Subject: Small robot floor cleaner for our motor line

Hello,

We wind small brushed motors and want a finished product that uses them: a small round robot vacuum that sweeps, sucks and wipes hard floors by itself. It will sell at the bottom of the market to people in small flats. We plan 200,000 a year. Parts and assembly together should stay under 6 euros, counting our motors at cost.

It wanders without a map and must free itself from walls and chair legs, on dry, dusty or slightly damp floors with tile edges up to 0.5 mm. It should travel at 0.15 to 0.3 m/s, sweep a lane of at least 200 mm and wipe at least 120 mm. The body may be 260 mm across, bristles apart, and 55 mm high, to pass under furniture. We aim for 300 g. It runs 90 minutes on a charge. Owners are told to block off stairs.

It holds 30 g of dust and is emptied by hand from above, without turning it over. With the dust out, no finger may reach the fan.

Please use our 130-size motor: 20.1 mm across, 15.1 over its flats, 25 long, with a 2 mm shaft standing out 9, knurled at its end. At 3.7 V it runs free at 13,000 rpm and stalls at 3.7 mN m. Charging is by our USB lead, 5 V and 1 A, with a 3.5 x 1.35 mm barrel plug.

We have stamping, turning, injection moulding, wire forming and board assembly in house, and the usual suppliers for die castings, springs, rubber, foam, textiles, headed parts, extrusions and fasteners.

Regards,
Product manager, small motors

## Design

**Getting free without sensors**

The cost aim settles the drive first. Two separately driven wheels would steer well, but with the fan that makes three motors, plus a bumper, its switches and a reversing circuit. Motors for the side brushes would make it five. I want two: one for the fan and one for everything that moves over the floor.

So the front stands on a swivelling turret with two wheels on one axle. A vertical main shaft drives the axle through bevel gears. While the robot can roll, the wheels turn. When it is blocked, the same torque swings the turret until the wheels point at a free way. No wire crosses the swivel, so it needs no stop.

This works only if the turret holds its heading in normal running. I estimate 1.5 N on the front, 0.75 N a tyre, and 0.33 N to roll with the wiping cloth down. With 22 mm wheels and a 24:16 bevel pair, each newton of pull takes 11 x 24/16 = 16.5 mN m at the main shaft. The tyres' middles stand 15.8 mm from the swivel axis. The turret breaks away when one tyre slips: 16.5(f1 + f2) = drag + 15.8(f1 - f2), where f1 is the slipping tyre's friction.

If a bearing of 2 mm radius carried the front, its drag would be about 1 mN m. On a dusty floor (friction 0.45) the turret would then swing at 0.36 N, hardly above the rolling pull. I therefore carry the front on a dry ring of 10.5 mm radius: 1.5 N x 0.32 x 10.5 = 5 mN m. Breakaway rises to 0.48 N on a dusty floor and 0.74 N on a dry one (friction 0.8), which takes 12 mN m. The ring bears on the roof of the base's well, so the robot's weight stays out of the gearbox.

**Gearing the motor down**

At 10,500 rpm the motor gives 3.7 x (1 - 10,500/13,000) = 0.7 mN m. A single-start worm on a 28-tooth wheel, then 15 teeth on 45, makes 84:1. The wheels turn at 10,500/84 x 1.5 = 187 rpm, or 0.22 m/s. With 40 % efficiency assumed, the main shaft gets 0.7 x 84 x 0.4 = 24 mN m. Two brushes at 4 mN m each, through 2.5:1 pulleys, take 10 of that. The remaining 14 covers the 12 needed on a dry floor, with little to spare.

A spur train would need more stages and would not turn the drive from a lying motor to an upright shaft. The motor has to lie: upright over the turret, it would start at 25 mm and reach 59 with its shaft, against a limit of 55. It is clamped by its flats between two acetal gearbox halves.

The gears are moulded in module 0.5 and 0.6, with acetal running on nylon at each mesh. The shafts are headed steel wire with a collar, so each gear on them is pressed to a stop, either the collar or the floor of its own bore. They run in greased moulded bores with 0.12 mm of play; at 375 rpm or less, bought bearings would add cost for little.

**Sweeping to the slot**

The brushes stand 72 mm either side of the centre and sweep a 45 mm radius. The lane is 234 mm wide, and the bristles reach in to 27 mm from the centreline, so a 55 mm slot takes over where they stop. The gearbox's take-off is almost 70 mm from each brush. I cross that with 1.5 mm round belts, not a chain of gears: a belt needs no parts in between and slips if a brush jams. Two equal gears on top of the gearbox make the brushes turn opposite ways. Each belt is stretched by 4 %, so each brush post has a strut to the turret well.

**Fan, filter and bin in 50 mm**

The bin must lift out upward. A rear drawer would cut an opening some 112 mm wide in the side wall and drag sideways over its seals. Lifting straight up, the bin leaves a soft nose at the slot and a foam ring at the fan.

The fan sits under the rear of the bin. With the impeller above its motor, the stack would be 34.3 to the motor's top, 8.5 of scroll, 1 of cover, 2.1 of seal, 8.4 for filter space and lid, and 2 to the top: 56 mm. I turn the impeller into a dome that reaches down over the motor, so the scroll lies around the motor's foot. The body is then 50 mm high. The 48 mm impeller should move about 1.4 l/s, which is about 3 m/s through the slot's 470 mm2; both are to be tested.

Air rises through a flat filter above the dust, runs under the lid and goes down a round port to the fan. The fan's eye has a guard with openings of at most 5.6 mm. A hatch covers the bin but carries no seal. Two side catches hold the bin down and are also the grips that lift it.

The cloth hangs on a loose frame that can drop 1 mm and rise 1.2. Pressed down by the body, it would take weight from the tyres. It is 140 mm wide in front and 108 between the rear wheels.

**Shell, base and power**

At 200,000 a year all the housings are injection moulded. Base and shell are ABS, 0.9 and 1.0 mm thick for the mass, with 1 degree of draft on walls and 0.6 on posts. The bin, filter frame and fan parts are polypropylene, which suits thin snaps. Filter, cloth and foam are die-cut. Two 6 mm girders stiffen the base past the slot. I estimate 0.3 mm of sag there, 0.5 after creep. The TPE lip behind the slot is set 1.2 mm above the floor and should keep at least 0.6.

One protected 18650 cell of 2,000 mAh gives 3.7 x 2.0 / 3.5 W = 2.1 h. The board stands under the button, with four keyed plugs facing up. It stops both motors if either draws over 1 A for a second. Each motor has a capacitor across its tags. The leads run only between parts that stand on the base, and all but the charge socket's pair lie in forks, so the top lifts off with no wire attached.

**Building and opening it**

The gearbox is filled, closed and screwed to the base. The turret, bevel gear, axle and cap follow from below. Then come rear wheels, mouth and lip, brushes and belts, fan, socket, cell, grille and board. Bin, button and hatch go into the shell, and the panel snaps over them with two screws. Six screws from below join top and base, and the cloth goes on last. For service, the same six screws open it.

**Check against the brief**

- Body: 235 mm across against 260, met. Height 50 mm, 50.3 with the button at its upper stop, against 55, met.
- Mass: missed. My tally is about 353 g against 300, with 44 allowed for the cell; base, shell and panel, with the small parts fixed to them, make 159. With walls of 1 mm at most I see no cheap way to save 53 g: may it weigh 353 g?
- Speed 0.22 m/s against 0.15 to 0.3: met by calculation, with 0.17 when the cell is down to 3.0 V and 0.25 at 4.2 V. Lane 234 mm against 200: met.
- Wiping width: met as drawn, at 136 mm against 120; the wiping itself is to be tested. The cloth is 140 mm wide, and the front hook and loop strips hold it down over 136, as long as the frame's bar above them. Strips of 104 mm, like the rear ones, would fall 16 short.
- Running time: to be tested. A new cell gives 127 minutes at my estimate of 3.5 W. 90 minutes take 3.5 x 1.5 / 3.7 = 1.42 Ah, so the cell may age to 71 % of its 2,000 mAh before it falls short. A 1,500 mAh cell of the same size would save a little money and mass, but gives 95 minutes when new, only 5 in hand, and would soon fall short.
- Getting free: to be tested. The torque margin is thin on a dry floor: below 37 % efficiency the motor must slow to swing the turret, so the gears have to be measured first.
- Tile edges of 0.5 mm: to be tested after the base has crept, with only 0.1 mm in hand. If the lip touches, it must be shortened.
- Damp floors: not shown. To hold its heading against 0.33 N the turret needs a tyre friction of 0.24; that and the wet cloth's drag have to be measured.
- Dust, 30 g: to be tested. There are about 155 ml under the filter but only 90 below the inlet's rim, and the inlet has no flap, so a full bin can spill when carried: a flap must be added. Below the rim, 30 g fit only at 0.33 g/ml or denser.
- Emptying from above: met. Finger guard: met for fingers thicker than 5.6 mm, but the test probe for children under three is just that thick. The guard needs an eighth bar, which narrows its gaps to 4.8 mm.
- Your motor and USB lead: both fit, if the plug's grip passes the shell's 9 mm hole. How thick is it?
- Cost: not costed. Two motors, no bump sensors, moulded bearings and headed shafts serve it, but parts and assembly must be priced against your 6 euros before release.

Three more weak spots stay open. There is no drop sensor, so the stairs must be blocked, as owners are told; a fall could hurt someone below. Is the warning enough for you, or should I add a sensor? The bin's floor gives under its foam seal, which may leave 0.25 mm of the 0.9 mm squeeze, so it needs ribs round the port. The bin's lid has no gasket; its leak is to be measured, and a foam strip added if suction suffers.

design.py (build123d, millimetres) builds the pieces and their assembly, and ends with product, the parts list, where each made piece names the folder of its shop programs. Its other words: bodies: what moves as one, the first standing still; joins: how the copies of a body hold; joints: a tree, each at 0 in the pose drawn; after: joints that move first; holds_by: the pair that keeps a setting, or hand, or load; flexible: thin and springy; stops: copies that meet at the end of a range; couples: gears, screws, belts and cables; rolls: how it runs on the floor; cables: drawn only; order: each copy with the way it comes from, and how far; show: about six seconds of the product at work; comes_out: pulls right out; along: threaded on before the wire is fixed; in_place: wound, tied or threaded where it sits; limbs: a latch, tab or flap that bends as part of its piece; yearly: how many are made in a year; spec: the ratings, loads, sizes and flows of such a product; drives: what moves each axis; tools: tool points with their payload. Part 1 of 3:

FILE: design.py
"""Round bump-and-go robot vacuum: +y is forward, and the heights (.._Z) are above the floor."""

import math

from build123d import *


# Mouldings and screws
WALL = 1.0
DRAFT = 1.0
SLIM = 0.6  # draft on posts, ribs and bores
SCREW, PILOT, CLEAR, BOSS = 2.3, 1.8, 2.6, 4.6  # tapping screw, its pilot hole, clearance hole and boss
POST_PILOT = 7  # depth of the pilot hole in a tall post
SPIGOT_D, SPIGOT_H, LUG = 3.7, 0.6, 1.6  # a boss's spigot locates the lug that is screwed to it
PRESS, MOTOR_PRESS = 0.05, 0.04  # interference of a moulded hub on its knurled shaft
RUN = 0.12  # play of a steel shaft in a moulded bore

# Shell
RADIUS, HEIGHT = 117.5, 50
SKIRT_Z = 7.5
SHOULDER, RIM_R, RIM_EDGE = 4, 108, 1.4
NOTCH_Y, NOTCH_W, NOTCH_DEEP, NOTCH_TOP = 18, 4, 3, 2
DECK_Z, LEDGE_R = 47, 102
SPOKE_W, SPOKE_Y, WINDOW_Y = 6, -25, -85
WELL_INSET, WELL_Z = 2.6, 39  # bin well
SCOOP_X, SCOOP_Y, SCOOP_W, SCOOP_Z = 77.5, -36, 26, 32  # finger scoops at both sides of the bin
PILLAR_R, PILLAR_Z, PILLAR_ANGLES = 104.5, 37, (-12, 60, 120, 192, 240, 300)
SOCKET_X, SOCKET_Z, SOCKET_WALL, SOCKET_HOLE = 114.2, 17, 1.6, 9  # charge socket on the base, behind a hole for its plug's grip
BUTTRESS_Y = 8  # a socket spanner for the nut passes between the bracket's buttresses

# Panel, hatch and button
SKIN, SEAM = 1.0, 0.6
UNDER_Z = HEIGHT - SKIN
PANEL_R, PANEL_BLEND, PANEL_DROP = 106.3, 3.3, 1.5
TABS, TAB_W, TAB_Z, TAB_HOOK = 6, 8, 40, 0.6
HATCH_Y, HATCH_REAR_R, HATCH_SIDE_R, HATCH_SIDE_ANGLE, HATCH_CORNER = 22.2, 98, 64, -59, 5
RELIEF_W, RELIEF_R, RELIEF_DEEP = 28, 102.5, 1.9
HINGE_X, HINGE_Y, HINGE_Z, HINGE_PIN = 39.5, 30.5, 47.8, 2
ARM_X, ARM_W, ARM_T = 7.5, 6, 2.4  # each hinge is two arms with the pin between them
ROOT_W, ROOT_L, ROOT_T = 29, 30, 0.8  # the hatch thickens toward each hinge
TIE_Y, TIE_Z, TIE_FLOOR = 25.3, 42.2, 1.2  # a screw between the arms ties the panel down against the open hatch
HATCH_OPEN, ARM_BACK = 95, 0.4  # past upright, where the back of each arm meets the panel
CATCH_W, CATCH_Z, CATCH_HOOK, CATCH_BEND = 14, 40.3, 0.55, 5
BUTTON_Y, BUTTON_SIDE, BUTTON_CORNER = 41, 32.5, 1.5
LAMP_Y, LAMP_HOLE = 35, 1
SWITCH_Y, SWITCH_H, PLUNGER_D = 42, 13, 3
BUTTON_FLOAT, BUTTON_TRAVEL = 0.3, 0.7  # free under the panel, and down to the deck; the switch closes at 0.25

# Base
BASE_Z, BASE_T, BASE_R, BASE_EDGE, LIP_Z = 5, 0.9, 115.5, 3, 10
FLOOR_Z = BASE_Z + BASE_T
GUSSET_ANGLES = (22, 75, 105, 158, 175, 210, 225, 255, 264, 276, 285, 315, 330)
RIB_X, RIB_Y, RIB_END_Y, RIB_H, CROSS_RIB_H, GIRDER_H = 48, 13, -88, 2.5, 4, 6
VENT_Y, VENT_PITCH = -102, 10
GRILLE_R, GRILLE_W, GRILLE_FOOT_Z, GRILLE_Z = 113.4, 62, 8.5, 32
IDLER_X, IDLER_Y, IDLER_PIN_D, IDLER_PIN_L, IDLER_HUB_W, IDLER_HUB_R = 65, -55, 2, 16, 8.4, 2.9
NIB_X, NIB_W, NIB_H = 6.8, 1, 0.1  # the nibs that keep an idler's pin in its slot
CELL_X, CELL_Y, CELL_D, CELL_L = 78, 8, 18.4, 68  # protected 18650
CELL_Z, CLAMP_X, CLAMP_Z, CLAMP_T = FLOOR_Z + 1.4 + CELL_D / 2, 14, 11.5, 1.4
CELL_PAD_T = 2  # foam, squeezed to 1.4
CLIPS, CLIP_Z, LEAD_D = {"fan": (-40, -12), "drive": (-54, 42), "cell": (60, 34)}, 8.6, 1.1  # forks that grip the leads

# Mouth, lip and mop
SLOT_Y, SLOT_W, SLOT_L, SLOT_BOW = -0.5, 55, 9, 2.5
MOUTH_WALL, MOUTH_Z, NOSE_ANGLE, NOSE_Z, NOSE_TOP_Z = 1.2, 2.5, 12, 11.5, 19
BAR_W, BAR_L, BAR_Y, BAR_Z, BAR_SCREW_X = 66, 11, -10, 11.4, 27
BAR_EDGE_Z = FLOOR_Z + 2 * WALL - 0.25  # squeezes lip and mouth
YOKE_GAP, YOKE_T = 0.3, 1.1  # the clamp bar's yoke round the mouth's nose
BLADE_T, BLADE_Z = 0.8, 1.2  # the lip passes over the edge of a tile
BLADE_Y = BAR_Y + (BAR_L - BLADE_T) / 2
MOP_W, MOP_L, MOP_Y, MOP_T, MOP_TAIL_W, MOP_WING_L = 140, 62, -9, 1.5, 108, 31
PAD_L, LONG_PAD_L, PAD_W, PAD_T, PAD_Y = 104, MOP_W - 4, 8, 0.6, 26  # hook and loop strips along the mop's rear edge, and the long ones along its front
CARRIER_Y, CARRIER_Z, CARRIER_T, CARRIER_RAIL = MOP_Y - MOP_L / 2, MOP_T + 2 * PAD_T, 1.1, 4
HANGER_X, HANGER_W, HANGER_T, HANGER_HOOK, HANGER_BEND, HANGER_Z = 50.3, 8, 1.7, 0.5, 4, 12  # the carrier's two tongues, and the top of their guides
MOP_DROP, MOP_RISE = 1, BASE_Z - CARRIER_Z - CARRIER_T

# Turret
TURRET_Y, TURRET_WELL_R, ROOF_Z = 75, 23, 24.1
WHEEL_D, WHEEL_W, WHEEL_X, WHEEL_RIM_D, TREADS = 22, 7, 11.8, 17.2, 20
AXLE_Z, AXLE_D, AXLE_L = WHEEL_D / 2, 2.5, 36
TURRET_R, TURRET_W, TURRET_WALL, TURRET_TOP_Z, TURRET_SCREW_Y, BARREL_R = 16, 22.8, 1.4, 18.8, 13, 7.3
SLEEVE_D, SLEEVE_Z, PILOT_BOSS_D, PILOT_BOSS_Z = 6, 24.7, 9, 19.5
THRUST_R, THRUST_Z = 10.5, ROOF_Z - WALL  # the ring on which the well's roof stands
BEVEL_MODULE, BEVEL_TEETH, BEVEL_PINION_TEETH = 0.6, 24, 16
BEVEL_TOE, BEVEL_HEEL, BEVEL_D, BEVEL_BACK, BEVEL_BACK_D = 3.4, 5.6, 15.8, 6.3, 8.4  # from the cones' common apex
PINION_TOE, PINION_HEEL, PINION_BACK, PINION_HUB_D, GATE_SINK = 4.9, 7.4, 9.8, 6.6, 0.4
MAIN_SHAFT_D, MAIN_SHAFT_Z, MAIN_SHAFT_L = 3, 13.7, 23.8
COLLAR_H, COLLAR_OUT, BORE_FLOOR = 0.7, 0.7, 0.8  # each hub is pressed up to a collar of its shaft, or to the floor of its bore

# Gearbox, about the turret's axis
MODULE, BACKLASH = 0.5, 0.12
WORM_WHEEL_TEETH, PINION_TEETH, MAIN_TEETH, TAKEOFF_TEETH = 28, 15, 45, 26
WORM_D, WORM_START, WORM_L, WORM_HUB = 5.5, 2, 10.5, 2.5
MAIN_CENTRES = MODULE * (PINION_TEETH + MAIN_TEETH) / 2
TAKEOFF_X = MODULE * TAKEOFF_TEETH / 2
TAKEOFF_Y = math.sqrt(MAIN_CENTRES**2 - TAKEOFF_X**2)
WORM_Y = TAKEOFF_Y - (MODULE * WORM_WHEEL_TEETH + WORM_D) / 2
MOTOR_D, MOTOR_FLATS, MOTOR_L, MOTOR_BOSS_D, MOTOR_SHAFT_D, MOTOR_TAG = 20.1, 15.1, 25, 6.1, 2, 6.6  # 130 size
MOTOR_X, MOTOR_SHAFT_L = -15.8, 9
DISC_D, DISC_T, DISC_Y, DISC_PITCH, DISC_LEG = 4.5, 2.2, -8, 2.5, 0.5  # the suppression capacitor beside each motor's tags
DRIVE_DISC_OUT, FAN_DISC_OUT = 2.6, 1.7  # from the end cap: clear of the gearbox's wall, and under the scroll
SPLIT_Z = ROOF_Z + WALL + MOTOR_FLATS / 2
MAIN_ROOM_R, TAKEOFF_ROOM_R, LID_Z = 12.4, 8, 37.5
GEAR_SEAT_Z, MAIN_GEAR_Z, MAIN_GEAR_W, MAIN_GEAR_RECESS, WORM_WHEEL_W = 25.8, 26, 2.4, 0.5, 3
END_PLAY, MAIN_HUB_Z = 0.2, 34.3
WORM_SHAFT_D, WORM_SHAFT_Z, WORM_SHAFT_L = 2, 24.3, 17
TAKEOFF_Z, TAKEOFF_W, IDLER_POST_D = 37.7, 3, 4.8
CASE_LUGS = [((12, -12), -45), ((-33, 18.5), 90), ((-33, -11), -90), ((6.5, 26.2), 90)]  # place, and the way that it stands out
CASE_EARS, EAR_Z = [((17.5, 0), 0), ((-10.3, -14.2), -126), ((-13, 25), 120)], SPLIT_Z - LUG  # three screws round the turret's axis

# Side brushes
BRUSH_X, BRUSH_Y, BRUSH_R = 72, 65, 45
TUFTS, TUFT_PITCH, TUFT_SPLAY = 6, 3.2, 8  # in two opposite arms of three
BRUSH_WELL_R, BRUSH_WELL_Z, POST_Z = 15, 9.8, 41.1
STRUT_Z, BRACE_Z = 23, 20  # the webs that hold each post against its belt
BELT_D, BELT_Z, TAKEOFF_PULLEY_D, BRUSH_PULLEY_D, PULLEY_W = 1.5, 43.2, 9.5, 24, 3.6
PULLEY_LIP = 0.6  # beyond the cord's middle: the belts pass down through 2.3 between the two small pulleys
WASHER_Z = BELT_Z + PULLEY_W / 2 + 0.2
SPINDLE_D, SPINDLE_FLATS, SPINDLE_Z, SPINDLE_KEY_L = 6.4, 4.7, 5.7, 3
HUB_D, HUB_Z, HUB_TOP_Z = 20, 2.4, 9.4
TUFT_D, TUFT_HOLE, TUFT_Z, TUFT_DROOP, TUFT_GRIP = 2.1, 2, 4.3, 10, 3
TUFT_BEND = 2.8  # the floor bends the bristles' tips up by this much

# Fan
FAN_Y, FAN_TURN = -58, 20
FAN_Z, FAN_TOP_Z, FAN_WALL = 9.7, 18.2, 0.8
SCROLL_R, SCROLL_STEP, DUCT_X, DUCT_L = 28, 2.4, -12, 64
DUCT_END_R, DUCT_OPEN_R = 112.9, 107.5  # the duct's walls back the grille; its floor and roof stop short, so the air spreads over all the slots
FAN_EARS = [((32.2, 10.2), 15), ((-22.4, 29.1), 125), ((-38.2, -20), 180), ((6.8, -30.5), -80)]
FAN_SEAT_Z = 9.3  # the 130 motor stands upright on its end cap, inside the impeller's dome
FAN_MOTOR_Z = FAN_SEAT_Z + MOTOR_L
IMPELLER_D, VANES, VANE_SWEEP, VANE_R, DOME_R, DOME_Z = 48, 14, 26, 15.5, 12.4, 36.4
THROAT_R, THROAT_Z, EYE_D, EYE_Z = 17.5, 35, 28, 40
GASKET_R, GASKET_W, GASKET_T, GASKET_SQUEEZE, GASKET_Z = 18.2, 3.5, 3, 0.9, 19.6

# Dust bin
BIN_WALL, LID_T, BIN_INSET, BIN_X, BIN_Y, BIN_CORNER, BIN_BAND = 0.7, 0.8, 14, 54, 12.5, 10, 2
BIN_Z, BIN_STEP_Y, BIN_STEP_Z, BIN_TOP_Z = 14.8, -23.5, GASKET_Z + GASKET_T - GASKET_SQUEEZE, 47.2
STACK_Z, PORT_R, PORT_NECK_R, PORT_Z, PORT_POSTS = 32, 19, 16.6, 41.7, 6
PORT_POST_Z = PORT_Z - 1.5  # the posts' feet stay clear of the fan's throat
PINCH_W, PINCH_GAP, PINCH_HOOK, PINCH_BEND = 14, 1.3, 0.7, 4  # the two catches that hold the bin down on its seals
PINCH_X = BIN_X + BIN_BAND + 0.1 + PINCH_GAP
SCOOP_LIP_X, PINCH_HOOK_Z = PINCH_X + WALL + 0.5, SCOOP_Z - WALL - 0.1
LEDGE_Z, FILTER_T, FRAME_T, FRAME_PITCH, FRAME_PLAY = WELL_Z + BIN_WALL, 0.5, 1, 20, 0.3
FILTER_Z = LEDGE_Z - 0.1  # its edge is squeezed onto the ledge
LID_HINGE_X, LID_HINGE_Y, LID_TAB_W, LID_PIN = 18, 16.5, 6, 1.6
LATCH_Y, LATCH_Z = BIN_INSET - BIN_BAND - HATCH_REAR_R, WELL_Z + 0.5
LATCH_W, LATCH_T, LATCH_GRIP, LATCH_FACE, LATCH_BEND = 16, 1.1, 0.6, 38, 5
BIN_LIFT = 140

# Board, about the switch
BOARD_W, BOARD_L, BOARD_CORNER, BOARD_T, BOARD_Z, BOARD_SCREW_X = 60, 26, 2, 0.8, 27.7, 14
PLUG_X, PLUG_Y, CELL_PLUG_X = 24, 7, 23  # the cell's wider plug stands further in, clear of the hatch's arm
PH = {"ways": 2, "pitch": 2, "hole": 0.75, "long": 5.9, "wide": 4.5, "high": 6, "mated": 8}  # JST PH, 2 A
XH = {"ways": 3, "pitch": 2.5, "hole": 0.95, "long": 9.9, "wide": 5.75, "high": 7, "mated": 9.8}  # JST XH, 3 A
HEADERS = {"charge": (PLUG_X, PLUG_Y, PH), "cell": (CELL_PLUG_X, -PLUG_Y, XH), "drive": (-PLUG_X, PLUG_Y, PH), "fan": (-PLUG_X, -PLUG_Y, PH)}
SWITCH_LEGS, SWITCH_HOLE, LAMP_PITCH, LAMP_LEAD_HOLE = (6.5, 4.5), 1.1, 2.54, 0.9

ADD, CUT, COMMON = Mode.ADD, Mode.SUBTRACT, Mode.INTERSECT
CENTRE = [(0, 0)]


def polar(r, angle, about=(0, 0)):
    return about[0] + r * math.cos(math.radians(angle)), about[1] + r * math.sin(math.radians(angle))


def lean(height, draft=DRAFT):
    return height * math.tan(math.radians(draft))


def both(x, y):
    return [(-x, y), (x, y)]


PILLARS = [polar(PILLAR_R, a) for a in PILLAR_ANGLES]
BRUSHES, IDLERS = both(BRUSH_X, BRUSH_Y), both(IDLER_X, IDLER_Y)
WORM_SHAFT_AT, IDLER_GEAR_AT = both(TAKEOFF_X, TAKEOFF_Y)
GEARBOX_POSTS = [(x, TURRET_Y + y) for (x, y), _ in CASE_EARS]
FAN_POSTS = [polar(math.hypot(x, y), math.degrees(math.atan2(y, x)) + FAN_TURN, (0, FAN_Y)) for (x, y), _ in FAN_EARS]
BAR_SCREWS = [(x, BAR_Y) for x in (-BAR_SCREW_X, 0, BAR_SCREW_X)]
CLAMP_SCREWS = [(CELL_X + x, CELL_Y) for x in (-CLAMP_X, CLAMP_X)]
BOARD_POSTS, PANEL_TIES = both(BOARD_SCREW_X, SWITCH_Y), both(HINGE_X, TIE_Y)
ARMS = [x + side * ARM_X for x in (-HINGE_X, HINGE_X) for side in (-1, 1)]
SIDES = [Rot(0, 0, 90), Rot(0, 0, -90)]  # turn what faces forward to the left and to the right
TURRET_SCREWS = [(0, -TURRET_SCREW_Y), (0, TURRET_SCREW_Y)]


# Features, added to the part that is being built


def drafted(outline, z0, z1, draft=DRAFT):
    """The solid that has this outline at z0 and narrows toward z1."""
    solid = Solid.extrude(outline.face(), (0, 0, abs(z1 - z0)))
    if draft:
        solid = solid.draft(solid.faces().filter_by(Plane.XY, reverse=True), Plane.XY, draft)
    return (solid if z1 > z0 else solid.mirror(Plane.XY)).moved(Location((0, 0, z0)))


def prism(outline, z0, z1, draft=DRAFT, mode=ADD, at=CENTRE):
    with Locations(*at):
        add(drafted(outline, z0, z1, draft), mode=mode)


def slab(outline, z0, z1, mode=ADD):
    extrude(outline.moved(Location((0, 0, z0))), z1 - z0, dir=(0, 0, 1), mode=mode)


def turned(profile, at=CENTRE, mode=ADD):
    """Revolves the corners (r, z) about each upright axis."""
    with Locations(*at):
        add(Solid.revolve(Face(Wire.make_polygon([(r, 0, z) for r, z in profile])), 360, Axis.Z), mode=mode)


def rod(d, z0, z1, at=CENTRE, draft=0, mode=ADD):
    """A round boss or hole of diameter d at z0, which narrows toward z1 by its draft."""
    turned([(0, z0), (d / 2, z0), (d / 2 - lean(abs(z1 - z0), draft), z1), (0, z1)], at, mode)


def bore(d, mouth, end, at=CENTRE, lead=0.3, draft=0):
    """A hole with a lead-in at its mouth; d is its size at half depth."""
    taper = lean(abs(end - mouth) / 2, draft)
    turned([(0, mouth), (d / 2 + taper + lead, mouth), (d / 2 + taper, mouth + math.copysign(lead, end - mouth)), (d / 2 - taper, end), (0, end)], at, CUT)


def screw_boss(at, top, root, end):
    rod(BOSS, top, root, at, -SLIM)
    bore(PILOT, top, end, at)


def cored_post(at, top):
    """A tall screw boss on the base's floor, cored from below."""
    screw_boss(at, top, FLOOR_Z, top - POST_PILOT)
    rod(CLEAR, top - POST_PILOT, BASE_Z, at, -SLIM, CUT)


def oblong(w, l, at=(0, 0), r=0, turn=0):
    with BuildSketch() as outline:
        with Locations(at):
            RectangleRounded(w, l, r, turn) if r else Rectangle(w, l, turn)
    return outline.sketch


def blade(section, width, z0, z1):
    """A tab or cheek with this section (y, z), width wide at z0 and drafted toward z1."""
    solid = Solid.extrude(Face(Wire.make_polygon([(-width, y, z) for y, z in section])), (2 * width, 0, 0))
    y = [p[0] for p in section]
    return solid & drafted(oblong(width, max(y) - min(y) + 2, (0, (max(y) + min(y)) / 2)), z0, z1, SLIM)


def web(start, end, heights, foot=FLOOR_Z):
    """A rib from start to end; its top runs straight between the two heights."""
    length, way = math.dist(start, end), math.degrees(math.atan2(end[1] - start[1], end[0] - start[0]))
    with Locations(Location(start, way - 90)):
        add(blade([(0, foot), (length, foot), (length, heights[1]), (0, heights[0])], 1.2, foot, max(heights) + 1))


def cross_rod(d, length, at, mode=ADD):
    with Locations(at):
        Cylinder(d / 2, length, rotation=(0, 90, 0), mode=mode)


def tongue(at, way, length=4.5):
    """A round-ended ear that reaches back from a screw to its wall."""
    with BuildSketch() as outline:
        with Locations(Location(at, way)):
            Circle(BOSS / 2 + 0.4)
            Rectangle(length, BOSS + 0.8, align=(Align.MAX, Align.CENTER))
    return outline.sketch


# Outlines


def hatch_outline(inset, front=None):
    """The D of the hatch's seam, drawn in by inset."""
    front = HATCH_Y - inset if front is None else front
    centre, side_r = polar(HATCH_REAR_R - HATCH_SIDE_R, HATCH_SIDE_ANGLE), HATCH_SIDE_R - inset
    corner = polar(side_r, math.degrees(math.asin((front - centre[1]) / side_r)), centre)
    widest, blend = polar(side_r, 0, centre), polar(side_r, HATCH_SIDE_ANGLE, centre)
    left = lambda p: (-p[0], p[1])
    with BuildSketch() as outline:
        with BuildLine():
            ThreePointArc(blend, widest, corner)
            Line(corner, left(corner))
            ThreePointArc(left(corner), left(widest), left(blend))
            ThreePointArc(left(blend), (0, inset - HATCH_REAR_R), blend)
        make_face()
        fillet(outline.vertices().group_by(Axis.Y)[-1], HATCH_CORNER)
    return outline.sketch


def bin_outline(inset):
    """The D of the hatch, with flat sides that leave room for a finger."""
    whole = hatch_outline(BIN_INSET + inset, BIN_Y - inset)
    with BuildSketch() as outline:
        add(whole)
        Rectangle(2 * (BIN_X - inset), 2 * RADIUS, mode=COMMON)
        columns = outline.vertices().group_by(Axis.X)
        fillet(columns[0] + columns[-1], BIN_CORNER - inset)
    return outline.sketch


def motor_outline(offset):
    with BuildSketch() as outline:
        Circle(MOTOR_D / 2 + offset)
        Rectangle(2 * MOTOR_D, MOTOR_FLATS + 2 * offset, mode=COMMON)
    return outline.sketch


def button_outline(inset):
    with BuildSketch() as outline:
        with Locations((0, BUTTON_Y)):
            RegularPolygon(BUTTON_SIDE / math.sqrt(12) - inset, 3, major_radius=False, rotation=90)
        fillet(outline.vertices(), max(BUTTON_CORNER - inset, 0.4))
    return outline.sketch


def slot_outline(offset):
    x, rear, front = SLOT_W / 2 + offset, SLOT_Y - offset, SLOT_Y + SLOT_L + offset
    with BuildSketch() as outline:
        with BuildLine():
            Polyline((-x, front - SLOT_BOW), (-x, rear), (x, rear), (x, front - SLOT_BOW))
            ThreePointArc((x, front - SLOT_BOW), (0, front), (-x, front - SLOT_BOW))
        make_face()
        fillet(outline.vertices(), 2.2 + offset)
    return outline.sketch


def scroll_outline(offset, reach=None):
    """Four arcs of growing radius round the impeller, and the duct to the rear wall."""
    half, r = SCROLL_STEP / 2, SCROLL_R + offset
    tip_x, tail = DUCT_X + offset, -DUCT_L
    tip_angle = 360 - math.degrees(math.acos((tip_x - half) / (r - SCROLL_STEP)))
    arcs = [((half, -half), tip_angle, 270), ((half, half), 270, 360), ((-half, half), 0, 90), ((-half, -half), 90, 180)]
    outer_x = -half - r - 2 * SCROLL_STEP
    with BuildSketch() as outline:
        with BuildLine():
            for k, (centre, start, end) in enumerate(arcs):
                CenterArc(centre, r + (k - 1) * SCROLL_STEP, start, end - start)
            Polyline((outer_x, -half), (outer_x, tail), (tip_x, tail), polar(r - SCROLL_STEP, tip_angle, (half, -half)))
        make_face()
        if offset < FAN_WALL / 2:
            fillet(outline.vertices().sort_by_distance((tip_x, -r, 0))[0], 0.7 - offset)  # the tongue
        if reach:
            with Locations(polar(-FAN_Y, 90 - FAN_TURN)):
                Circle(reach, mode=COMMON)
    return outline.sketch


def turret_outline(inset):
    with BuildSketch() as outline:
        Circle(TURRET_R - inset)
        Rectangle(TURRET_W - 2 * inset, 2 * TURRET_R + 1, mode=COMMON)
    return outline.sketch


def flank(teeth, module):
    """Radius and half angle of a 20 degree involute tooth, from under its root to its tip."""
    pitch, pressure = module * teeth / 2, math.radians(20)
    base, root, tip = pitch * math.cos(pressure), pitch - 1.25 * module, pitch + module
    involute = lambda a: math.tan(a) - a
    half = lambda r: (math.pi * module - BACKLASH) / 4 / pitch + involute(pressure) - involute(math.acos(base / max(r, base)))
    start = max(base, root)
    return [(r, math.degrees(half(r))) for r in (root - module / 2, start, (start + tip) / 2, tip)]


def tooth_outline(points):
    right, left = ([polar(r, side * a) for r, a in points] for side in (-1, 1))
    with BuildSketch() as outline:
        with BuildLine():
            Polyline(left[1], left[0], right[0], right[1])
            ThreePointArc(*right[1:])
            Line(right[3], left[3])
            ThreePointArc(*left[:0:-1])
        make_face()
    return outline.sketch


def gear_outline(teeth):
    tooth = tooth_outline(flank(teeth, MODULE))
    with BuildSketch() as outline:
        Circle(MODULE * (teeth / 2 - 1.25))
        with PolarLocations(0, teeth):
            add(tooth)
    return outline.sketch


def bevel_teeth(teeth, mate, toe, heel):
    """Straight bevel teeth on their root cone, with the apex at z = 0."""
    cone = math.atan2(teeth, mate)
    reach, back_r = BEVEL_MODULE * teeth / 2 / math.sin(cone), BEVEL_MODULE * teeth / 2 / math.cos(cone)
    spread = lambda r: math.tan(cone + math.atan((r - back_r) / reach))
    form = [(spread(r), a / math.cos(cone)) for r, a in flank(teeth / math.cos(cone), BEVEL_MODULE)]
    ends = [tooth_outline([(s * z, a) for s, a in form]).wire().moved(Location((0, 0, z))) for z in (toe, heel)]
    root = spread(back_r - 1.25 * BEVEL_MODULE)
    turned([(0, toe), (root * toe, toe), (root * heel, heel), (0, heel)])
    with PolarLocations(0, teeth):
        add(Solid.make_loft(ends, ruled=True))


def pulley_rim(pitch_d, inner_r):
    """A rim with a round groove for the belt."""
    r, half = pitch_d / 2, PULLEY_W / 2
    edge, groove = r + PULLEY_LIP, 0.55 * BELT_D
    centre = (r - BELT_D / 2 + groove, BELT_Z)
    with BuildSketch(Plane.XZ) as section:
        with BuildLine():
            ThreePointArc(polar(groove, 100, centre), polar(groove, 180, centre), polar(groove, 260, centre))
            Polyline(polar(groove, 260, centre), (edge, BELT_Z - 0.9), (edge, BELT_Z - half), (inner_r, BELT_Z - half),
                     (inner_r + lean(PULLEY_W), BELT_Z + half), (edge, BELT_Z + half), (edge, BELT_Z + 0.9), polar(groove, 100, centre))
        make_face()
    revolve(section.sketch, Axis.Z)


# Shell, panel, hatch and button


def notch_section(inset, z):
    floor = math.sqrt((RADIUS - NOTCH_DEEP - inset - lean(z - SKIRT_Z)) ** 2 - NOTCH_Y**2)
    half, out = NOTCH_W / 2 + 0.8 * inset + lean(z - SKIRT_Z, 0.4), 8
    flare = half + lean(out, 15)
    return Wire.make_polygon([(floor, NOTCH_Y - half, z), (floor + out, NOTCH_Y - flare, z), (floor + out, NOTCH_Y + flare, z), (floor, NOTCH_Y + half, z)])


def shell_body(inset):
    """The outside of the shell, or with inset the room under it."""
    bottom, top, r = SKIRT_Z - inset, HEIGHT - inset, RADIUS - inset
    with BuildPart() as body:
        with BuildSketch(Plane.XZ) as section:
            Polygon((0, bottom), (r + lean(inset), bottom), (r - lean(top - SKIRT_Z), top),
                    (RIM_R + inset + 0.1, top), (RIM_R + inset, DECK_Z - inset), (0, DECK_Z - inset), align=None)
            inner, outer = section.vertices().group_by(Axis.Y)[-1].sort_by(Axis.X)
            fillet(outer, SHOULDER - inset)
            fillet(section.vertices().sort_by_distance(inner)[0], RIM_EDGE - inset)
        revolve(axis=Axis.Z)
        notch = Solid.make_loft([notch_section(inset, z) for z in (BASE_Z, HEIGHT + 1)], ruled=True)
        add([notch, notch.mirror(Plane.YZ)], mode=CUT)
        prism(oblong(14, NOTCH_W + 0.6 + 2 * inset), HEIGHT + 1, top - NOTCH_TOP, 3, CUT, both(RIM_R + 1, NOTCH_Y))
    return body.part


def arm_slots():
    front, rear = HINGE_Y + ARM_T, HATCH_Y - WELL_INSET - 0.5
    return [drafted(oblong(ARM_W + 0.8, front - rear, (x, (front + rear) / 2)), UNDER_Z, TIE_Z - TIE_FLOOR) for x in ARMS]


def scoops(wall):
    """The two finger scoops, or with wall their outsides."""
    length, r = SCOOP_X + wall - BIN_X + SCOOP_W, SCOOP_W / 2 + wall
    outlines = [oblong(length, 2 * r, (side * (SCOOP_X + wall - length / 2), SCOOP_Y), r - 1) for side in (-1, 1)]
    return [drafted(outline, WELL_Z - wall, SCOOP_Z - wall) for outline in outlines]


def catch_slot():
    return drafted(oblong(CATCH_W + 1.2, 3.1, (0, 1.45 - HATCH_REAR_R)), DECK_Z, WELL_Z - WALL)


def grille_notch():
    with BuildPart() as notch:
        prism(oblong(GRILLE_W + 0.8, 12, (0, 4 - RADIUS)), SKIRT_Z, GRILLE_Z)
        fillet(notch.edges().filter_by(Axis.Y).group_by(Axis.Z)[-1], 3)
    return notch.part


def make_shell():
    under, hinges = DECK_Z - WALL, both(HINGE_X, HINGE_Y)
    with BuildPart() as shell:
        add(shell_body(0))
        add(shell_body(WALL), mode=CUT)
        # The deck is a frame of spokes round the bin well
        deck = hatch_outline(-2)
        with BuildSketch(Plane.XY.offset(under)):
            Circle(LEDGE_R)
            with Locations((0, WINDOW_Y)):
                Rectangle(2 * RADIUS, RADIUS, align=(Align.CENTER, Align.MAX), mode=CUT)
            add(deck, mode=CUT)
            with Locations((0, SPOKE_Y)):
                Rectangle(2 * RADIUS, SPOKE_W, mode=CUT)
            with Locations(*both(HINGE_X, 0)):
                Rectangle(SPOKE_W, RADIUS, align=(Align.CENTER, Align.MIN), mode=CUT)
            with Locations(*hinges):
                Rectangle(2 * ARM_X + ARM_W + 7, 16, mode=CUT)
            with Locations((0, SWITCH_Y)):
                Rectangle(2 * HINGE_X, 10, mode=CUT)
                Rectangle(BUTTON_SIDE, SWITCH_Y, align=(Align.CENTER, Align.MAX), mode=CUT)
        extrude(amount=WALL, mode=CUT)
        prism(oblong(WALL, 62), DECK_Z, UNDER_Z, at=both(HINGE_X, HINGE_Y + 34))  # ribs that carry the panel
        # Bin well
        prism(hatch_outline(WELL_INSET - WALL), under, WELL_Z - WALL)
        prism(hatch_outline(WELL_INSET), DECK_Z, WELL_Z, mode=CUT)
        add(scoops(WALL))
        add(scoops(0), mode=CUT)
        slab(bin_outline(-0.3), SCOOP_Z - WALL, WELL_Z, CUT)
        slab(oblong(2 * SCOOP_LIP_X, PINCH_W + 2, (0, SCOOP_Y)), SCOOP_Z - WALL, SCOOP_Z, CUT)  # the bin's catches click under these edges
        slab(oblong(LATCH_W + 1.2, 6, (0, LATCH_Y)), WELL_Z - WALL, WELL_Z, CUT)  # room for the lid's latch
        # Between the arms of each hinge: the pin's seat, and the pocket that the panel is screwed into
        prism(oblong(2 * ARM_X, 5.6, (0, 0.5)), DECK_Z, UNDER_Z - 0.05, at=hinges)
        prism(oblong(2 * ARM_X - ARM_W, 5.6, (0, 0.5)), under, under - 1.2, at=hinges)
        prism(oblong(2 * ARM_X - ARM_W, 9, (0, -0.7)), under, TIE_Z - TIE_FLOOR, at=PANEL_TIES)
        prism(oblong(BOSS + 1.4, 7.1, (0, -0.95), 1), DECK_Z, TIE_Z, mode=CUT, at=PANEL_TIES)
        rod(CLEAR, TIE_Z - TIE_FLOOR, TIE_Z, PANEL_TIES, mode=CUT)
        for x, y in hinges:
            cross_rod(HINGE_PIN + 0.25, 2 * ARM_X + 1, (x, y, HINGE_Z), CUT)
            slab(oblong(2 * ARM_X + 1, HINGE_PIN + 0.25, (x, y)), HINGE_Z, UNDER_Z, CUT)
        # The lip that the hatch's catch grips
        prism(oblong(CATCH_W, 1.4, (0, -HATCH_REAR_R - 0.45)), under, CATCH_Z)
        add([*arm_slots(), catch_slot()], mode=CUT)
        # Slots and lips for the panel's tabs
        lip = drafted(oblong(TAB_W, 1.1, (0, PANEL_R + 0.7)), under, TAB_Z)
        slot = drafted(oblong(TAB_W + 0.8, 2, (0, PANEL_R - 0.85)), under, DECK_Z, 0)
        with PolarLocations(0, TABS):
            add(lip)
            add(slot, mode=CUT)
        # Button guide, lamp window, and the bosses for the base
        prism(oblong(2 * HINGE_X, WALL, (0, SWITCH_Y + 4.3)), under, under - 2.8)
        rod(PLUNGER_D + 2.4, under, under - 2.5, [(0, SWITCH_Y)], DRAFT)
        bore(PLUNGER_D + 0.25, DECK_Z, under - 2.5, [(0, SWITCH_Y)])
        rod(4, under, DECK_Z, [(0, LAMP_Y)], mode=CUT)
        screw_boss(PILLARS, PILLAR_Z, under, DECK_Z)
        # Charge socket and exhaust
        cross_rod(SOCKET_HOLE, 4, (RADIUS, 0, SOCKET_Z), CUT)
        add(grille_notch(), mode=CUT)
    return shell.part


def panel_tab():
    top, out = DECK_Z + 0.5, PANEL_R - 0.05
    hook_z = TAB_Z - 0.05
    section = [(out - WALL, top), (out - 0.06, top), (out, hook_z), (out + TAB_HOOK + 0.1, hook_z), (out + TAB_HOOK + 0.1, hook_z - 0.5),
               (out, hook_z - 2), (out - WALL + 0.1, hook_z - 2)]
    return blade(section, TAB_W, top, hook_z - 2)


def make_panel():
    flat_r, edge_z = PANEL_R - PANEL_BLEND, HEIGHT - PANEL_DROP
    with BuildPart() as panel:
        with BuildSketch(Plane.XZ):
            with BuildLine():
                Polyline((flat_r, UNDER_Z), (0, UNDER_Z), (0, HEIGHT), (flat_r, HEIGHT))
                TangentArc((flat_r, HEIGHT), (PANEL_R - 0.05, edge_z), tangent=(1, 0))
                Polyline((PANEL_R - 0.05, edge_z), (PANEL_R, DECK_Z), (PANEL_R - SKIN, DECK_Z), (PANEL_R - SKIN - 0.05, edge_z - 0.5))
                TangentArc((flat_r, UNDER_Z), (PANEL_R - SKIN - 0.05, edge_z - 0.5), tangent=(1, 0))
            make_face()
        revolve(axis=Axis.Z)
        # Hatch opening with its flange, and the finger relief behind it
        slab(hatch_outline(-SEAM / 2 - WALL), DECK_Z, UNDER_Z)
        for margin, z0, z1, mode in ((WALL, DECK_Z, UNDER_Z, ADD), (0, HEIGHT - RELIEF_DEEP, HEIGHT, CUT)):
            with BuildSketch(Plane.XY.offset(z0)) as relief:
                Circle(RELIEF_R + margin)
                with Locations((0, -HATCH_REAR_R)):
                    Rectangle(RELIEF_W + 2 * margin, 14, mode=COMMON)
                fillet(relief.vertices(), 1.5 + margin)
            extrude(amount=z1 - z0, mode=mode)
        slab(hatch_outline(-SEAM / 2), DECK_Z, HEIGHT, CUT)
        slab(button_outline(-0.2), UNDER_Z, HEIGHT, CUT)
        # Room for the hatch's arms and catch, the bosses between the arms, and the snap tabs
        prism(oblong(ARM_W + 1, 4), DECK_Z, UNDER_Z, 0, CUT, [(x, HATCH_Y + 1) for x in ARMS])
        screw_boss(PANEL_TIES, TIE_Z, UNDER_Z, UNDER_Z)
        slab(oblong(CATCH_W + 1.2, 2, (0, 0.2 - HATCH_REAR_R)), DECK_Z, HEIGHT - RELIEF_DEEP, CUT)
        tab = panel_tab()
        with PolarLocations(0, TABS):
            add(tab)
    return panel.part


def hatch_arm():
    """A swan neck that swings the hatch clear of the panel's edge, about the origin."""
    inner = HINGE_Y - HATCH_Y + SEAM / 2
    outer, top = inner + ARM_T, UNDER_Z - HINGE_Z
    front, foot = ARM_T - ARM_BACK, ARM_BACK + lean(inner, SLIM)
    knee, heel = (-foot, -math.sqrt(inner**2 - foot**2)), (front - 0.15, -math.sqrt(outer**2 - front**2))
    with BuildPart() as arm:
        with BuildSketch(Plane.YZ):
            with BuildLine():
                Polyline((-outer, 0), (-outer, top), (-inner, top), (-inner, 0))
                ThreePointArc((-inner, 0), polar(inner, 225), knee)
                Polyline(knee, (-ARM_BACK, 0.9), (0.6, 0.9), (front, 0), heel)
                ThreePointArc(heel, polar(outer, 225), (-outer, 0))
            make_face()
        extrude(amount=ARM_W, both=True)
        prism(oblong(ARM_W, 3 * outer), top, -outer - 1, SLIM, COMMON)
    return arm.part


def hatch_catch():
    edge, tip_z = SEAM / 2 - HATCH_REAR_R, CATCH_Z - 2.4
    barb = -HATCH_REAR_R - CATCH_HOOK
    section = [(edge + WALL, UNDER_Z), (edge, UNDER_Z), (edge - 0.1, CATCH_Z + 0.05), (barb, CATCH_Z - 0.55), (barb, CATCH_Z - 1), (edge, tip_z), (edge + WALL - 0.15, tip_z)]
    return blade(section, CATCH_W, UNDER_Z, tip_z)


def make_hatch():
    with BuildPart() as hatch:
        slab(hatch_outline(1), DECK_Z, UNDER_Z)  # the rib that rests on the deck
        slab(hatch_outline(1 + WALL), DECK_Z, UNDER_Z, CUT)
        slab(oblong(CATCH_W + 4, 8, (0, -HATCH_REAR_R)), DECK_Z, UNDER_Z, CUT)
        slab(hatch_outline(SEAM / 2), UNDER_Z, HEIGHT)
        chamfer(hatch.faces().sort_by(Axis.Z)[-1].edges(), 0.2)
        arm = hatch_arm()
        with Locations(*[(x, HINGE_Y, HINGE_Z) for x in ARMS]):
            add(arm)
        for x in (-HINGE_X, HINGE_X):
            cross_rod(HINGE_PIN, 2 * ARM_X - ARM_W + 0.1, (x, HINGE_Y, HINGE_Z))
        with Locations(*both(HINGE_X - 1, HATCH_Y - 1.5)):
            add(blade([(0, UNDER_Z), (0, UNDER_Z - ROOT_T), (-4, UNDER_Z - ROOT_T), (-ROOT_L, UNDER_Z)], ROOT_W, UNDER_Z, DECK_Z))
        add(hatch_catch())
    return hatch.part


def make_button():
    foot_z, flange_z = DECK_Z + BUTTON_TRAVEL, UNDER_Z - BUTTON_FLOAT
    with BuildPart() as button:
        slab(button_outline(0.1), foot_z, HEIGHT)
        chamfer(button.faces().sort_by(Axis.Z)[-1].edges(), 0.2)
        slab(button_outline(-1.2), flange_z - WALL, flange_z)  # flange under the panel
        slab(button_outline(0.1 + WALL), foot_z, UNDER_Z, CUT)
        for turn in (0, 90):  # cross-shaped plunger
            prism(oblong(PLUNGER_D, 1.1, (0, SWITCH_Y), 0.4, turn), UNDER_Z, BOARD_Z + BOARD_T + SWITCH_H, SLIM)
        rod(LAMP_HOLE, UNDER_Z, HEIGHT, [(0, LAMP_Y)], mode=CUT)
    return button.part


# Base and what is fixed to it


def base_body(inset):
    r, bottom, top = BASE_R - inset, BASE_Z + inset, LIP_Z + inset
    with BuildPart() as body:
        with BuildSketch(Plane.XZ) as section:
            Polygon((0, bottom), (r, bottom), (r + lean(top - bottom), top), (0, top), align=None)
            fillet(section.vertices().sort_by_distance((r, bottom, 0))[0], BASE_EDGE - inset)
        revolve(axis=Axis.Z)
        prism(oblong(12 + 2 * inset, NOTCH_W + 4.4 + 2 * inset), BASE_Z - 1, top + 1, DRAFT, CUT, both(RADIUS - 0.2, NOTCH_Y))
    return body.part


def idler_pocket(offset):
    """The arch over an idler, about its upright centre line."""
    r, bottom = WHEEL_D / 2 + 1.2 + offset, FLOOR_Z if offset else BASE_Z
    with BuildPart() as pocket:
        with BuildSketch(Plane.YZ):
            with BuildLine():
                Polyline((-r, AXLE_Z), (-r - 0.12, bottom), (r + 0.12, bottom), (r, AXLE_Z))
                ThreePointArc((r, AXLE_Z), (0, AXLE_Z + r), (-r, AXLE_Z))
            make_face()
        extrude(amount=WHEEL_W, both=True)
        prism(oblong(IDLER_HUB_W + 0.7 + 2 * offset, 3 * r), bottom, AXLE_Z + r + 1, SLIM, COMMON)
    return pocket.part


def pin_seat():
    """The slot that an idler's pin clicks into, past two short nibs at each end."""
    r = IDLER_PIN_D / 2
    crest_z, foot_z = AXLE_Z - 0.7, AXLE_Z - 3
    nib = blade([(r + 0.3, AXLE_Z), (r - NIB_H, AXLE_Z), (r - NIB_H, crest_z), (r + 0.3, foot_z)], NIB_W, AXLE_Z, foot_z)
    with BuildPart() as seat:
        with BuildSketch(Plane.YZ):
            Polygon((-r - 0.2, BASE_Z), (r + 0.2, BASE_Z), (r, AXLE_Z), (-r, AXLE_Z), align=None)
        extrude(amount=IDLER_PIN_L, both=True)
        with Locations(*[Location(at, way) for at in both(NIB_X, 0) for way in (0, 180)]):
            add(nib, mode=CUT)
        cross_rod(IDLER_PIN_D, 2 * IDLER_PIN_L, (0, 0, AXLE_Z))
        prism(oblong(IDLER_PIN_L + 0.4, 8), BASE_Z, AXLE_Z + 2, SLIM, COMMON)
    return seat.part


def floor_rib(start, end, height):
    way = math.degrees(math.atan2(end[1] - start[1], end[0] - start[0]))
    length = math.dist(start, end)
    prism(oblong(length, WALL, polar(length / 2, way, start), turn=way), FLOOR_Z, FLOOR_Z + height, SLIM)


def on_turret_well(point):
    """The place in the turret well's wall that is nearest to this point."""
    return polar(TURRET_WELL_R + WALL / 3, math.degrees(math.atan2(point[1] - TURRET_Y, point[0])), (0, TURRET_Y))


def socket_notch():
    """The charge socket's M8 neck lies in it by its two flats."""
    with BuildPart() as notch:
        cross_rod(8.2, 4, (SOCKET_X - 1, 0, SOCKET_Z))
        slab(oblong(4, 8.2, (SOCKET_X - 1, 0)), SOCKET_Z, SOCKET_Z + 6)
        prism(oblong(6, 7.6, (SOCKET_X - 1, 0)), SOCKET_Z + 6, SOCKET_Z - 5, SLIM, COMMON)
    return notch.part


def make_base():
    turret = [(0, TURRET_Y)]
    with BuildPart() as base:
        add(base_body(0))
        add(base_body(BASE_T), mode=CUT)
        # Floor ribs, gussets at the lip, and the groove that the grille stands in
        for post, knee in zip(BOARD_POSTS, both(RIB_X, RIB_Y)):  # two girders carry the floor from the turret's ties, past the mouth, to the mop's guides
            floor_rib(post, knee, GIRDER_H)
            floor_rib((knee[0], RIB_Y + WALL), (knee[0], CARRIER_Y), GIRDER_H)
            floor_rib((knee[0], CARRIER_Y), (knee[0], RIB_END_Y), RIB_H)
        floor_rib(*both(RIB_X, RIB_Y), CROSS_RIB_H)
        corner = [polar(BASE_EDGE - WALL / 2, a, (BASE_R - BASE_EDGE, BASE_Z + BASE_EDGE)) for a in (-90, -45, 0)]
        gusset = blade([(BASE_R - 9, FLOOR_Z - 0.3), *corner, (BASE_R - WALL / 2, LIP_Z - 0.5), (BASE_R - 3.6, LIP_Z - 0.5)], 1.1, BASE_Z, LIP_Z)
        with Locations(*[Location((0, 0), a - 90) for a in GUSSET_ANGLES]):
            add(gusset)
        with BuildSketch(Plane.XY.offset(GRILLE_FOOT_Z)):
            Circle(GRILLE_R + WALL + 0.1)
            Circle(GRILLE_R - 0.1, mode=CUT)
            with Locations((0, -GRILLE_R)):
                Rectangle(GRILLE_W + 8, 20, mode=COMMON)
        extrude(amount=LIP_Z - GRILLE_FOOT_Z, mode=CUT)
        # Turret well
        rod(2 * (TURRET_WELL_R + WALL), FLOOR_Z, ROOF_Z, turret, DRAFT)
        rod(2 * TURRET_WELL_R, BASE_Z, ROOF_Z - WALL, turret, DRAFT, CUT)
        bore(PILOT_BOSS_D + 0.15, ROOF_Z, ROOF_Z - WALL, turret)
        screw_boss(GEARBOX_POSTS[:2], EAR_Z, ROOF_Z, ROOF_Z)
        # The gearbox's front post and the board's posts, each tied to the turret well
        for post, top, tie in ((GEARBOX_POSTS[2], EAR_Z, ROOF_Z - 2), *((post, BOARD_Z, ROOF_Z - 8) for post in BOARD_POSTS)):
            web(post, on_turret_well(post), (tie, tie))
            cored_post([post], top)
        # Brush wells and the posts that the spindles run in, each with a strut to the turret well and two braces across it
        rod(2 * (BRUSH_WELL_R + WALL), FLOOR_Z, BRUSH_WELL_Z + WALL, BRUSHES, DRAFT)
        for post in BRUSHES:
            web(post, on_turret_well(post), (STRUT_Z, STRUT_Z))
            for way in (-90, 90):
                web(post, polar(BRUSH_WELL_R + 0.5, way, post), (BRACE_Z, BRUSH_WELL_Z + WALL + 0.5), BRUSH_WELL_Z + WALL)
        rod(2 * BRUSH_WELL_R, BASE_Z, BRUSH_WELL_Z, BRUSHES, DRAFT, CUT)
        rod(SPINDLE_D + 2.1, POST_Z, BRUSH_WELL_Z + WALL, BRUSHES, -SLIM)
        rod(SPINDLE_D + 0.2, POST_Z, BRUSH_WELL_Z, BRUSHES, SLIM, CUT)
        # Idler pockets
        arch, room, seat = idler_pocket(WALL), idler_pocket(0), pin_seat()
        prism(oblong(IDLER_PIN_L + 2.5, IDLER_PIN_D + 2.4), FLOOR_Z, AXLE_Z + IDLER_PIN_D / 2 + WALL, at=IDLERS)
        with Locations(*IDLERS):
            add(arch)
            add([room, seat], mode=CUT)
        # Pillars that carry the shell, with the screws deep inside them
        rod(7, PILLAR_Z, FLOOR_Z, PILLARS, -SLIM)
        rod(5.1, PILLAR_Z - 1.2, BASE_Z, PILLARS, -SLIM, CUT)
        rod(CLEAR, PILLAR_Z - 1.2, PILLAR_Z, PILLARS, mode=CUT)
        # Fan posts, and the ring that carries and centres the fan motor
        cored_post(FAN_POSTS, FAN_TOP_Z - FAN_WALL)
        rod(MOTOR_BOSS_D + 2.6, FLOOR_Z, FAN_SEAT_Z, [(0, FAN_Y)], DRAFT)
        bore(MOTOR_BOSS_D + 0.2, FAN_SEAT_Z, FLOOR_Z, [(0, FAN_Y)])
        # Guides of the mop carrier's tongues
        slot_w = HANGER_T + HANGER_HOOK + 0.4
        guides = both(HANGER_X + 0.25 - slot_w / 2, CARRIER_Y)
        prism(oblong(slot_w + 2.6, HANGER_W + 3), FLOOR_Z, HANGER_Z, SLIM, at=guides)
        prism(oblong(slot_w + 0.15, HANGER_W + 0.6), BASE_Z, HANGER_Z, SLIM, CUT, guides)
        # The charge socket's bracket, with two buttresses against the plug's push
        prism(oblong(SOCKET_WALL + 0.2, 2 * BUTTRESS_Y + 1.2, (SOCKET_X - SOCKET_WALL / 2, 0)), FLOOR_Z, SOCKET_Z + 4.5, SLIM)
        slab(oblong(1, 2 * BUTTRESS_Y + 1, (SOCKET_X + 0.2, 0)), FLOOR_Z + BASE_T, LIP_Z)
        for y in (-BUTTRESS_Y, BUTTRESS_Y):
            web((SOCKET_X - 0.5, y), (SOCKET_X - 10, y), (SOCKET_Z + 3, FLOOR_Z + 1))
        add(socket_notch(), mode=CUT)
        # Forks for the leads
        prism(oblong(5, 1.3), FLOOR_Z, CLIP_Z + 4.4, at=CLIPS.values())
        prism(oblong(LEAD_D, 2), CLIP_Z + 4.4, CLIP_Z, SLIM, CUT, CLIPS.values())
        # Cell cradle, with buttressed end stops
        prism(oblong(1.1, 5), FLOOR_Z, CELL_Z - 3, SLIM, at=[(CELL_X + x, CELL_Y + side * (CELL_L / 2 + 3.5)) for x in (-3, 3) for side in (-1, 1)])
        prism(oblong(CELL_D + 3, 1.1), FLOOR_Z, CELL_Z - 3, SLIM, at=[(CELL_X, CELL_Y + y) for y in (-20, 20)])
        prism(oblong(9, 1.1), FLOOR_Z, CELL_Z - 3, SLIM, at=[(CELL_X, CELL_Y + side * (CELL_L / 2 + 0.9)) for side in (-1, 1)])
        with Locations((CELL_X, CELL_Y, CELL_Z)):
            Cylinder(CELL_D / 2 + 0.2, CELL_L, rotation=(90, 0, 0), mode=CUT)
        screw_boss(CLAMP_SCREWS, CLAMP_Z, FLOOR_Z, FLOOR_Z)
        # Suction slot, lip slit, clamp bar bosses and vents
        screw_boss(BAR_SCREWS, BAR_Z, FLOOR_Z, FLOOR_Z)
        slab(slot_outline(MOUTH_WALL + 0.1), BASE_Z, FLOOR_Z, CUT)
        slab(oblong(BAR_W + 0.4, BLADE_T + 0.2, (0, BLADE_Y)), BASE_Z, FLOOR_Z, CUT)
        prism(oblong(4.5, 8, r=1), BASE_Z, FLOOR_Z, 0, CUT, [((k - 1.5) * VENT_PITCH, VENT_Y) for k in range(4)])
    return base.part


def make_grille():
    """Built about the robot's axis, facing the rear."""
    top, low = GRILLE_Z - 0.1, LIP_Z + 0.2
    with BuildPart() as grille:
        with BuildSketch(Plane.XZ.offset(LEDGE_R)):
            for inset, mode in ((0, ADD), (WALL, CUT)):
                with Locations((0, (top + low) / 2)):
                    RectangleRounded(GRILLE_W - 0.3 - 2 * inset, top - low - 2 * inset, 3 - inset, mode=mode)
        extrude(amount=RADIUS - LEDGE_R)
        rod(2 * RADIUS - 0.8, LIP_Z, GRILLE_Z, mode=COMMON)
        with BuildSketch(Plane.XY.offset(GRILLE_FOOT_Z)):
            Circle(GRILLE_R + WALL)
            with Locations((0, -GRILLE_R)):
                Rectangle(GRILLE_W + 6, 20, mode=COMMON)
        extrude(amount=GRILLE_Z + 2 - GRILLE_FOOT_Z)
        rod(2 * GRILLE_R, GRILLE_FOOT_Z, GRILLE_Z + 2, mode=CUT)
        with BuildSketch(Plane.XZ.offset(LEDGE_R)):
            with Locations((0, (top + low) / 2)):
                with GridLocations(3.4, 8, 17, 2):
                    SlotOverall(6.8, 2, rotation=90)
        extrude(amount=RADIUS - LEDGE_R, mode=CUT)
    return grille.part


def cell_arch(offset):
    r, foot = CELL_D / 2 + offset, CLAMP_Z - CELL_Z
    with BuildSketch(Plane.XZ) as section:
        with BuildLine():
            Polyline((-r, 0), (-r - 0.2, foot), (r + 0.2, foot), (r, 0))
            ThreePointArc((r, 0), (0, r), (-r, 0))
        make_face()
    return Solid.extrude(section.sketch.face().moved(Location((0, -6, 0))), (0, 12, 0))


def make_cell_clamp():
    foot, outline = CLAMP_Z - CELL_Z, oblong(2 * CLAMP_X + 7, 8, r=3)
    with BuildPart() as clamp:
        add(cell_arch(CLAMP_T))
        slab(oblong(3 * CLAMP_X, 12), foot, foot + CLAMP_T)
        prism(outline, foot, CELL_D, mode=COMMON)
        add(cell_arch(0), mode=CUT)
        rod(CLEAR, foot, foot + CLAMP_T, both(CLAMP_X, 0), mode=CUT)
    return clamp.part

def make_cell_pad():
    with BuildPart() as pad:
        slab(oblong(8, 30, r=2), 0, CELL_PAD_T)
    return pad.part


def make_mouth():
    """The soft nose enters the bin's inlet, whose edge presses it in by 0.3."""
    with BuildPart() as mouth:
        slab(slot_outline(MOUTH_WALL + 1.6), FLOOR_Z, FLOOR_Z + WALL)
        slab(oblong(BAR_W + 3, BAR_L + 2.5, (0, BAR_Y + 1.25), 1), FLOOR_Z, FLOOR_Z + WALL)
        prism(slot_outline(MOUTH_WALL), FLOOR_Z, NOSE_Z, SLIM)
        prism(slot_outline(MOUTH_WALL - 0.2), NOSE_Z, NOSE_TOP_Z, NOSE_ANGLE)
        prism(slot_outline(MOUTH_WALL), FLOOR_Z, MOUTH_Z, SLIM)
        prism(slot_outline(0.2), MOUTH_Z, NOSE_Z, SLIM, CUT)
        prism(slot_outline(0.1), NOSE_Z, NOSE_TOP_Z, NOSE_ANGLE, CUT)
        slab(oblong(BAR_W + 0.4, BLADE_T + 0.2, (0, BLADE_Y)), FLOOR_Z, FLOOR_Z + WALL, CUT)
        rod(BOSS + 0.3, FLOOR_Z, FLOOR_Z + WALL, BAR_SCREWS, mode=CUT)
    return mouth.part


def make_lip():
    with BuildPart() as lip:
        slab(oblong(BAR_W, BAR_L, (0, BAR_Y)), FLOOR_Z + WALL, FLOOR_Z + 2 * WALL)
        prism(oblong(BAR_W, BLADE_T, (0, BLADE_Y)), FLOOR_Z + WALL, BLADE_Z, SLIM)
        rod(BOSS + 0.3, FLOOR_Z + WALL, FLOOR_Z + 2 * WALL, BAR_SCREWS, mode=CUT)
    return lip.part


def yoke_outline(offset):
    """The slot's outline, with its ends drawn back to the clamp bar's screws."""
    slot = slot_outline(offset)
    with BuildSketch() as outline:
        add(slot)
        with Locations((0, BAR_Y)):
            Rectangle(SLOT_W + 2 * offset, SLOT_Y + (SLOT_L - SLOT_BOW) / 2 - BAR_Y, align=(Align.CENTER, Align.MIN))
    return outline.sketch


def make_clamp_bar():
    flange_z, top = FLOOR_Z + WALL, BAR_Z + WALL
    inner, outer = yoke_outline(MOUTH_WALL + YOKE_GAP), yoke_outline(MOUTH_WALL + YOKE_GAP + YOKE_T)
    with BuildPart() as bar:
        # The yoke lies on the mouth's flange, and keeps the mouth in its slot as the bin is pulled off its nose
        prism(outer, BAR_EDGE_Z, top)
        prism(inner, BAR_EDGE_Z, top, -DRAFT, CUT)
        slab(outer - inner, flange_z, BAR_EDGE_Z)
        slab(oblong(BAR_W, BAR_L + 0.4, (0, BAR_Y)), flange_z, BAR_EDGE_Z, CUT)  # room for the lip
        prism(oblong(BAR_W, BAR_L, (0, BAR_Y), 2), BAR_EDGE_Z, top)
        prism(oblong(BAR_W - 2 * WALL, BAR_L - 2 * WALL, (0, BAR_Y), 1), BAR_EDGE_Z, BAR_Z, mode=CUT)
        rod(CLEAR, BAR_Z, BAR_Z + WALL, BAR_SCREWS, mode=CUT)
    return bar.part


def make_mop():
    with BuildPart() as mop:
        with BuildSketch() as outline:
            Rectangle(MOP_W, MOP_WING_L, align=(Align.CENTER, Align.MAX))
            Rectangle(MOP_TAIL_W, MOP_L, align=(Align.CENTER, Align.MAX))  # narrower between the idlers
            fillet(outline.vertices(), 4)
        extrude(amount=MOP_T)
    return mop.part


def make_mop_carrier():
    """It hangs loose in the base by two tongues, and lays the cloth on the floor by its own weight alone."""
    top, hook_z, barb = CARRIER_Z + CARRIER_T, HANGER_Z + MOP_DROP, HANGER_X + 0.25 + HANGER_HOOK
    section = [(HANGER_X - HANGER_T, top), (HANGER_X - 0.1, top), (HANGER_X, hook_z), (barb, hook_z), (barb, hook_z + 0.4), (HANGER_X - 0.1, hook_z + 2.2),
               (HANGER_X - HANGER_T + 0.15, hook_z + 2.2)]
    with BuildPart() as carrier:
        with BuildSketch(Plane.XY.offset(CARRIER_Z)):
            Rectangle(2 * (HANGER_X - 0.1), 2 * PAD_Y)
            Rectangle(2 * (HANGER_X - CARRIER_RAIL), 2 * PAD_Y, mode=CUT)
            for width, y in ((LONG_PAD_L, PAD_Y), (PAD_L, -PAD_Y)):
                with Locations((0, y)):
                    RectangleRounded(width, PAD_W, 1)
        extrude(amount=CARRIER_T)
        for y in (-PAD_Y / 3, PAD_Y / 3):  # two bars bear on the middle of the cloth
            slab(oblong(2 * HANGER_X - 2, 1.2, (0, y)), MOP_T, top)
        tongue = blade(section, HANGER_W, top, hook_z + 2.2)
        with Locations(*SIDES):
            add(tongue)
    return carrier.part


def make_idler():
    r, half, hub = WHEEL_D / 2, WHEEL_W / 2, IDLER_HUB_W / 2
    side = [(IDLER_PIN_D / 2, hub), (1.9, hub), (1.9, hub - GATE_SINK), (IDLER_HUB_R, hub - GATE_SINK), (IDLER_HUB_R + 0.1, WALL / 2),
            (r - 1.4, WALL / 2), (r - 1.3, half), (r - 0.5, half), (r - 0.08, half - 0.8)]
    with BuildPart() as idler:
        turned([*side, (r, 0), *[(x, -z) for x, z in reversed(side)]])
        bore(IDLER_PIN_D + RUN, hub, -hub)
    return idler.part


# Gearbox


def motor_pocket(offset):
    return oblong(MOTOR_L + 0.3 + 2 * offset, MOTOR_D + 0.3 + 2 * offset, (MOTOR_X - MOTOR_L / 2, WORM_Y), 0.4 + offset)


def motor_ports():
    """Seats of the motor's two bearing bosses, and ways out for its tags."""
    rear = MOTOR_X - MOTOR_L
    with BuildPart() as ports:
        for x in (MOTOR_X + 0.6, rear - 0.6):
            cross_rod(MOTOR_BOSS_D + 0.1, 2.4, (x, WORM_Y, SPLIT_Z))
        for y in (-MOTOR_TAG, MOTOR_TAG):
            cross_rod(3.6, 2.4, (rear - 0.6, WORM_Y + y, SPLIT_Z))
    return ports.part


def case_half(gear_z, motor_z):
    """The outside of one half of the gearbox, from the split to its floor or roof."""
    rod(2 * (MAIN_ROOM_R + WALL), SPLIT_Z, gear_z, draft=DRAFT)
    rod(2 * (TAKEOFF_ROOM_R + WALL), SPLIT_Z, gear_z, [WORM_SHAFT_AT, IDLER_GEAR_AT], DRAFT)
    prism(oblong(8, 2 * WORM_D + 2 * WALL, (MOTOR_X + 4, WORM_Y + 1)), SPLIT_Z, gear_z)
    prism(motor_pocket(WALL), SPLIT_Z, motor_z)


def case_room(gear_z, motor_z):
    rod(2 * MAIN_ROOM_R, SPLIT_Z, gear_z, draft=DRAFT, mode=CUT)
    rod(2 * TAKEOFF_ROOM_R, SPLIT_Z, gear_z, [WORM_SHAFT_AT, IDLER_GEAR_AT], DRAFT, CUT)
    prism(oblong(8, 2 * WORM_D, (MOTOR_X + 5.15, WORM_Y + 1)), SPLIT_Z, gear_z, mode=CUT)
    prism(motor_pocket(0), SPLIT_Z, motor_z, mode=CUT)
    add(motor_ports(), mode=CUT)


def make_gearbox_case():
    lugs, floor = [at for at, _ in CASE_LUGS], ROOF_Z + WALL
    with BuildPart() as case:
        case_half(ROOF_Z, ROOF_Z)
        for at, way in CASE_LUGS:
            slab(tongue(at, way), SPLIT_Z - 1.2, SPLIT_Z)
            prism(oblong(4.4, 1.1, polar(-2.2, way, at), turn=way), SPLIT_Z, GEAR_SEAT_Z + 0.5, SLIM)
        for at, way in CASE_EARS:
            slab(tongue(at, way, 5.5), EAR_Z, SPLIT_Z)
            rod(CLEAR, EAR_Z, SPLIT_Z, [at], mode=CUT)
        case_room(floor, floor)
        rod(BOSS, SPLIT_Z, GEAR_SEAT_Z, lugs, SLIM)
        rod(SPIGOT_D, SPLIT_Z, SPLIT_Z + SPIGOT_H, lugs)
        bore(PILOT, SPLIT_Z + SPIGOT_H, GEAR_SEAT_Z + WALL, lugs, 0.15, SLIM)
        # Bearings of the turret's sleeve and of the worm shaft
        rod(PILOT_BOSS_D, ROOF_Z, PILOT_BOSS_Z, draft=SLIM)
        rod(PILOT_BOSS_D - 0.5, floor, GEAR_SEAT_Z)
        bore(SLEEVE_D + 0.1, PILOT_BOSS_Z, GEAR_SEAT_Z, draft=SLIM)
        rod(BOSS, floor, GEAR_SEAT_Z, [WORM_SHAFT_AT])
        bore(WORM_SHAFT_D + RUN, GEAR_SEAT_Z, ROOF_Z, [WORM_SHAFT_AT])
    return case.part
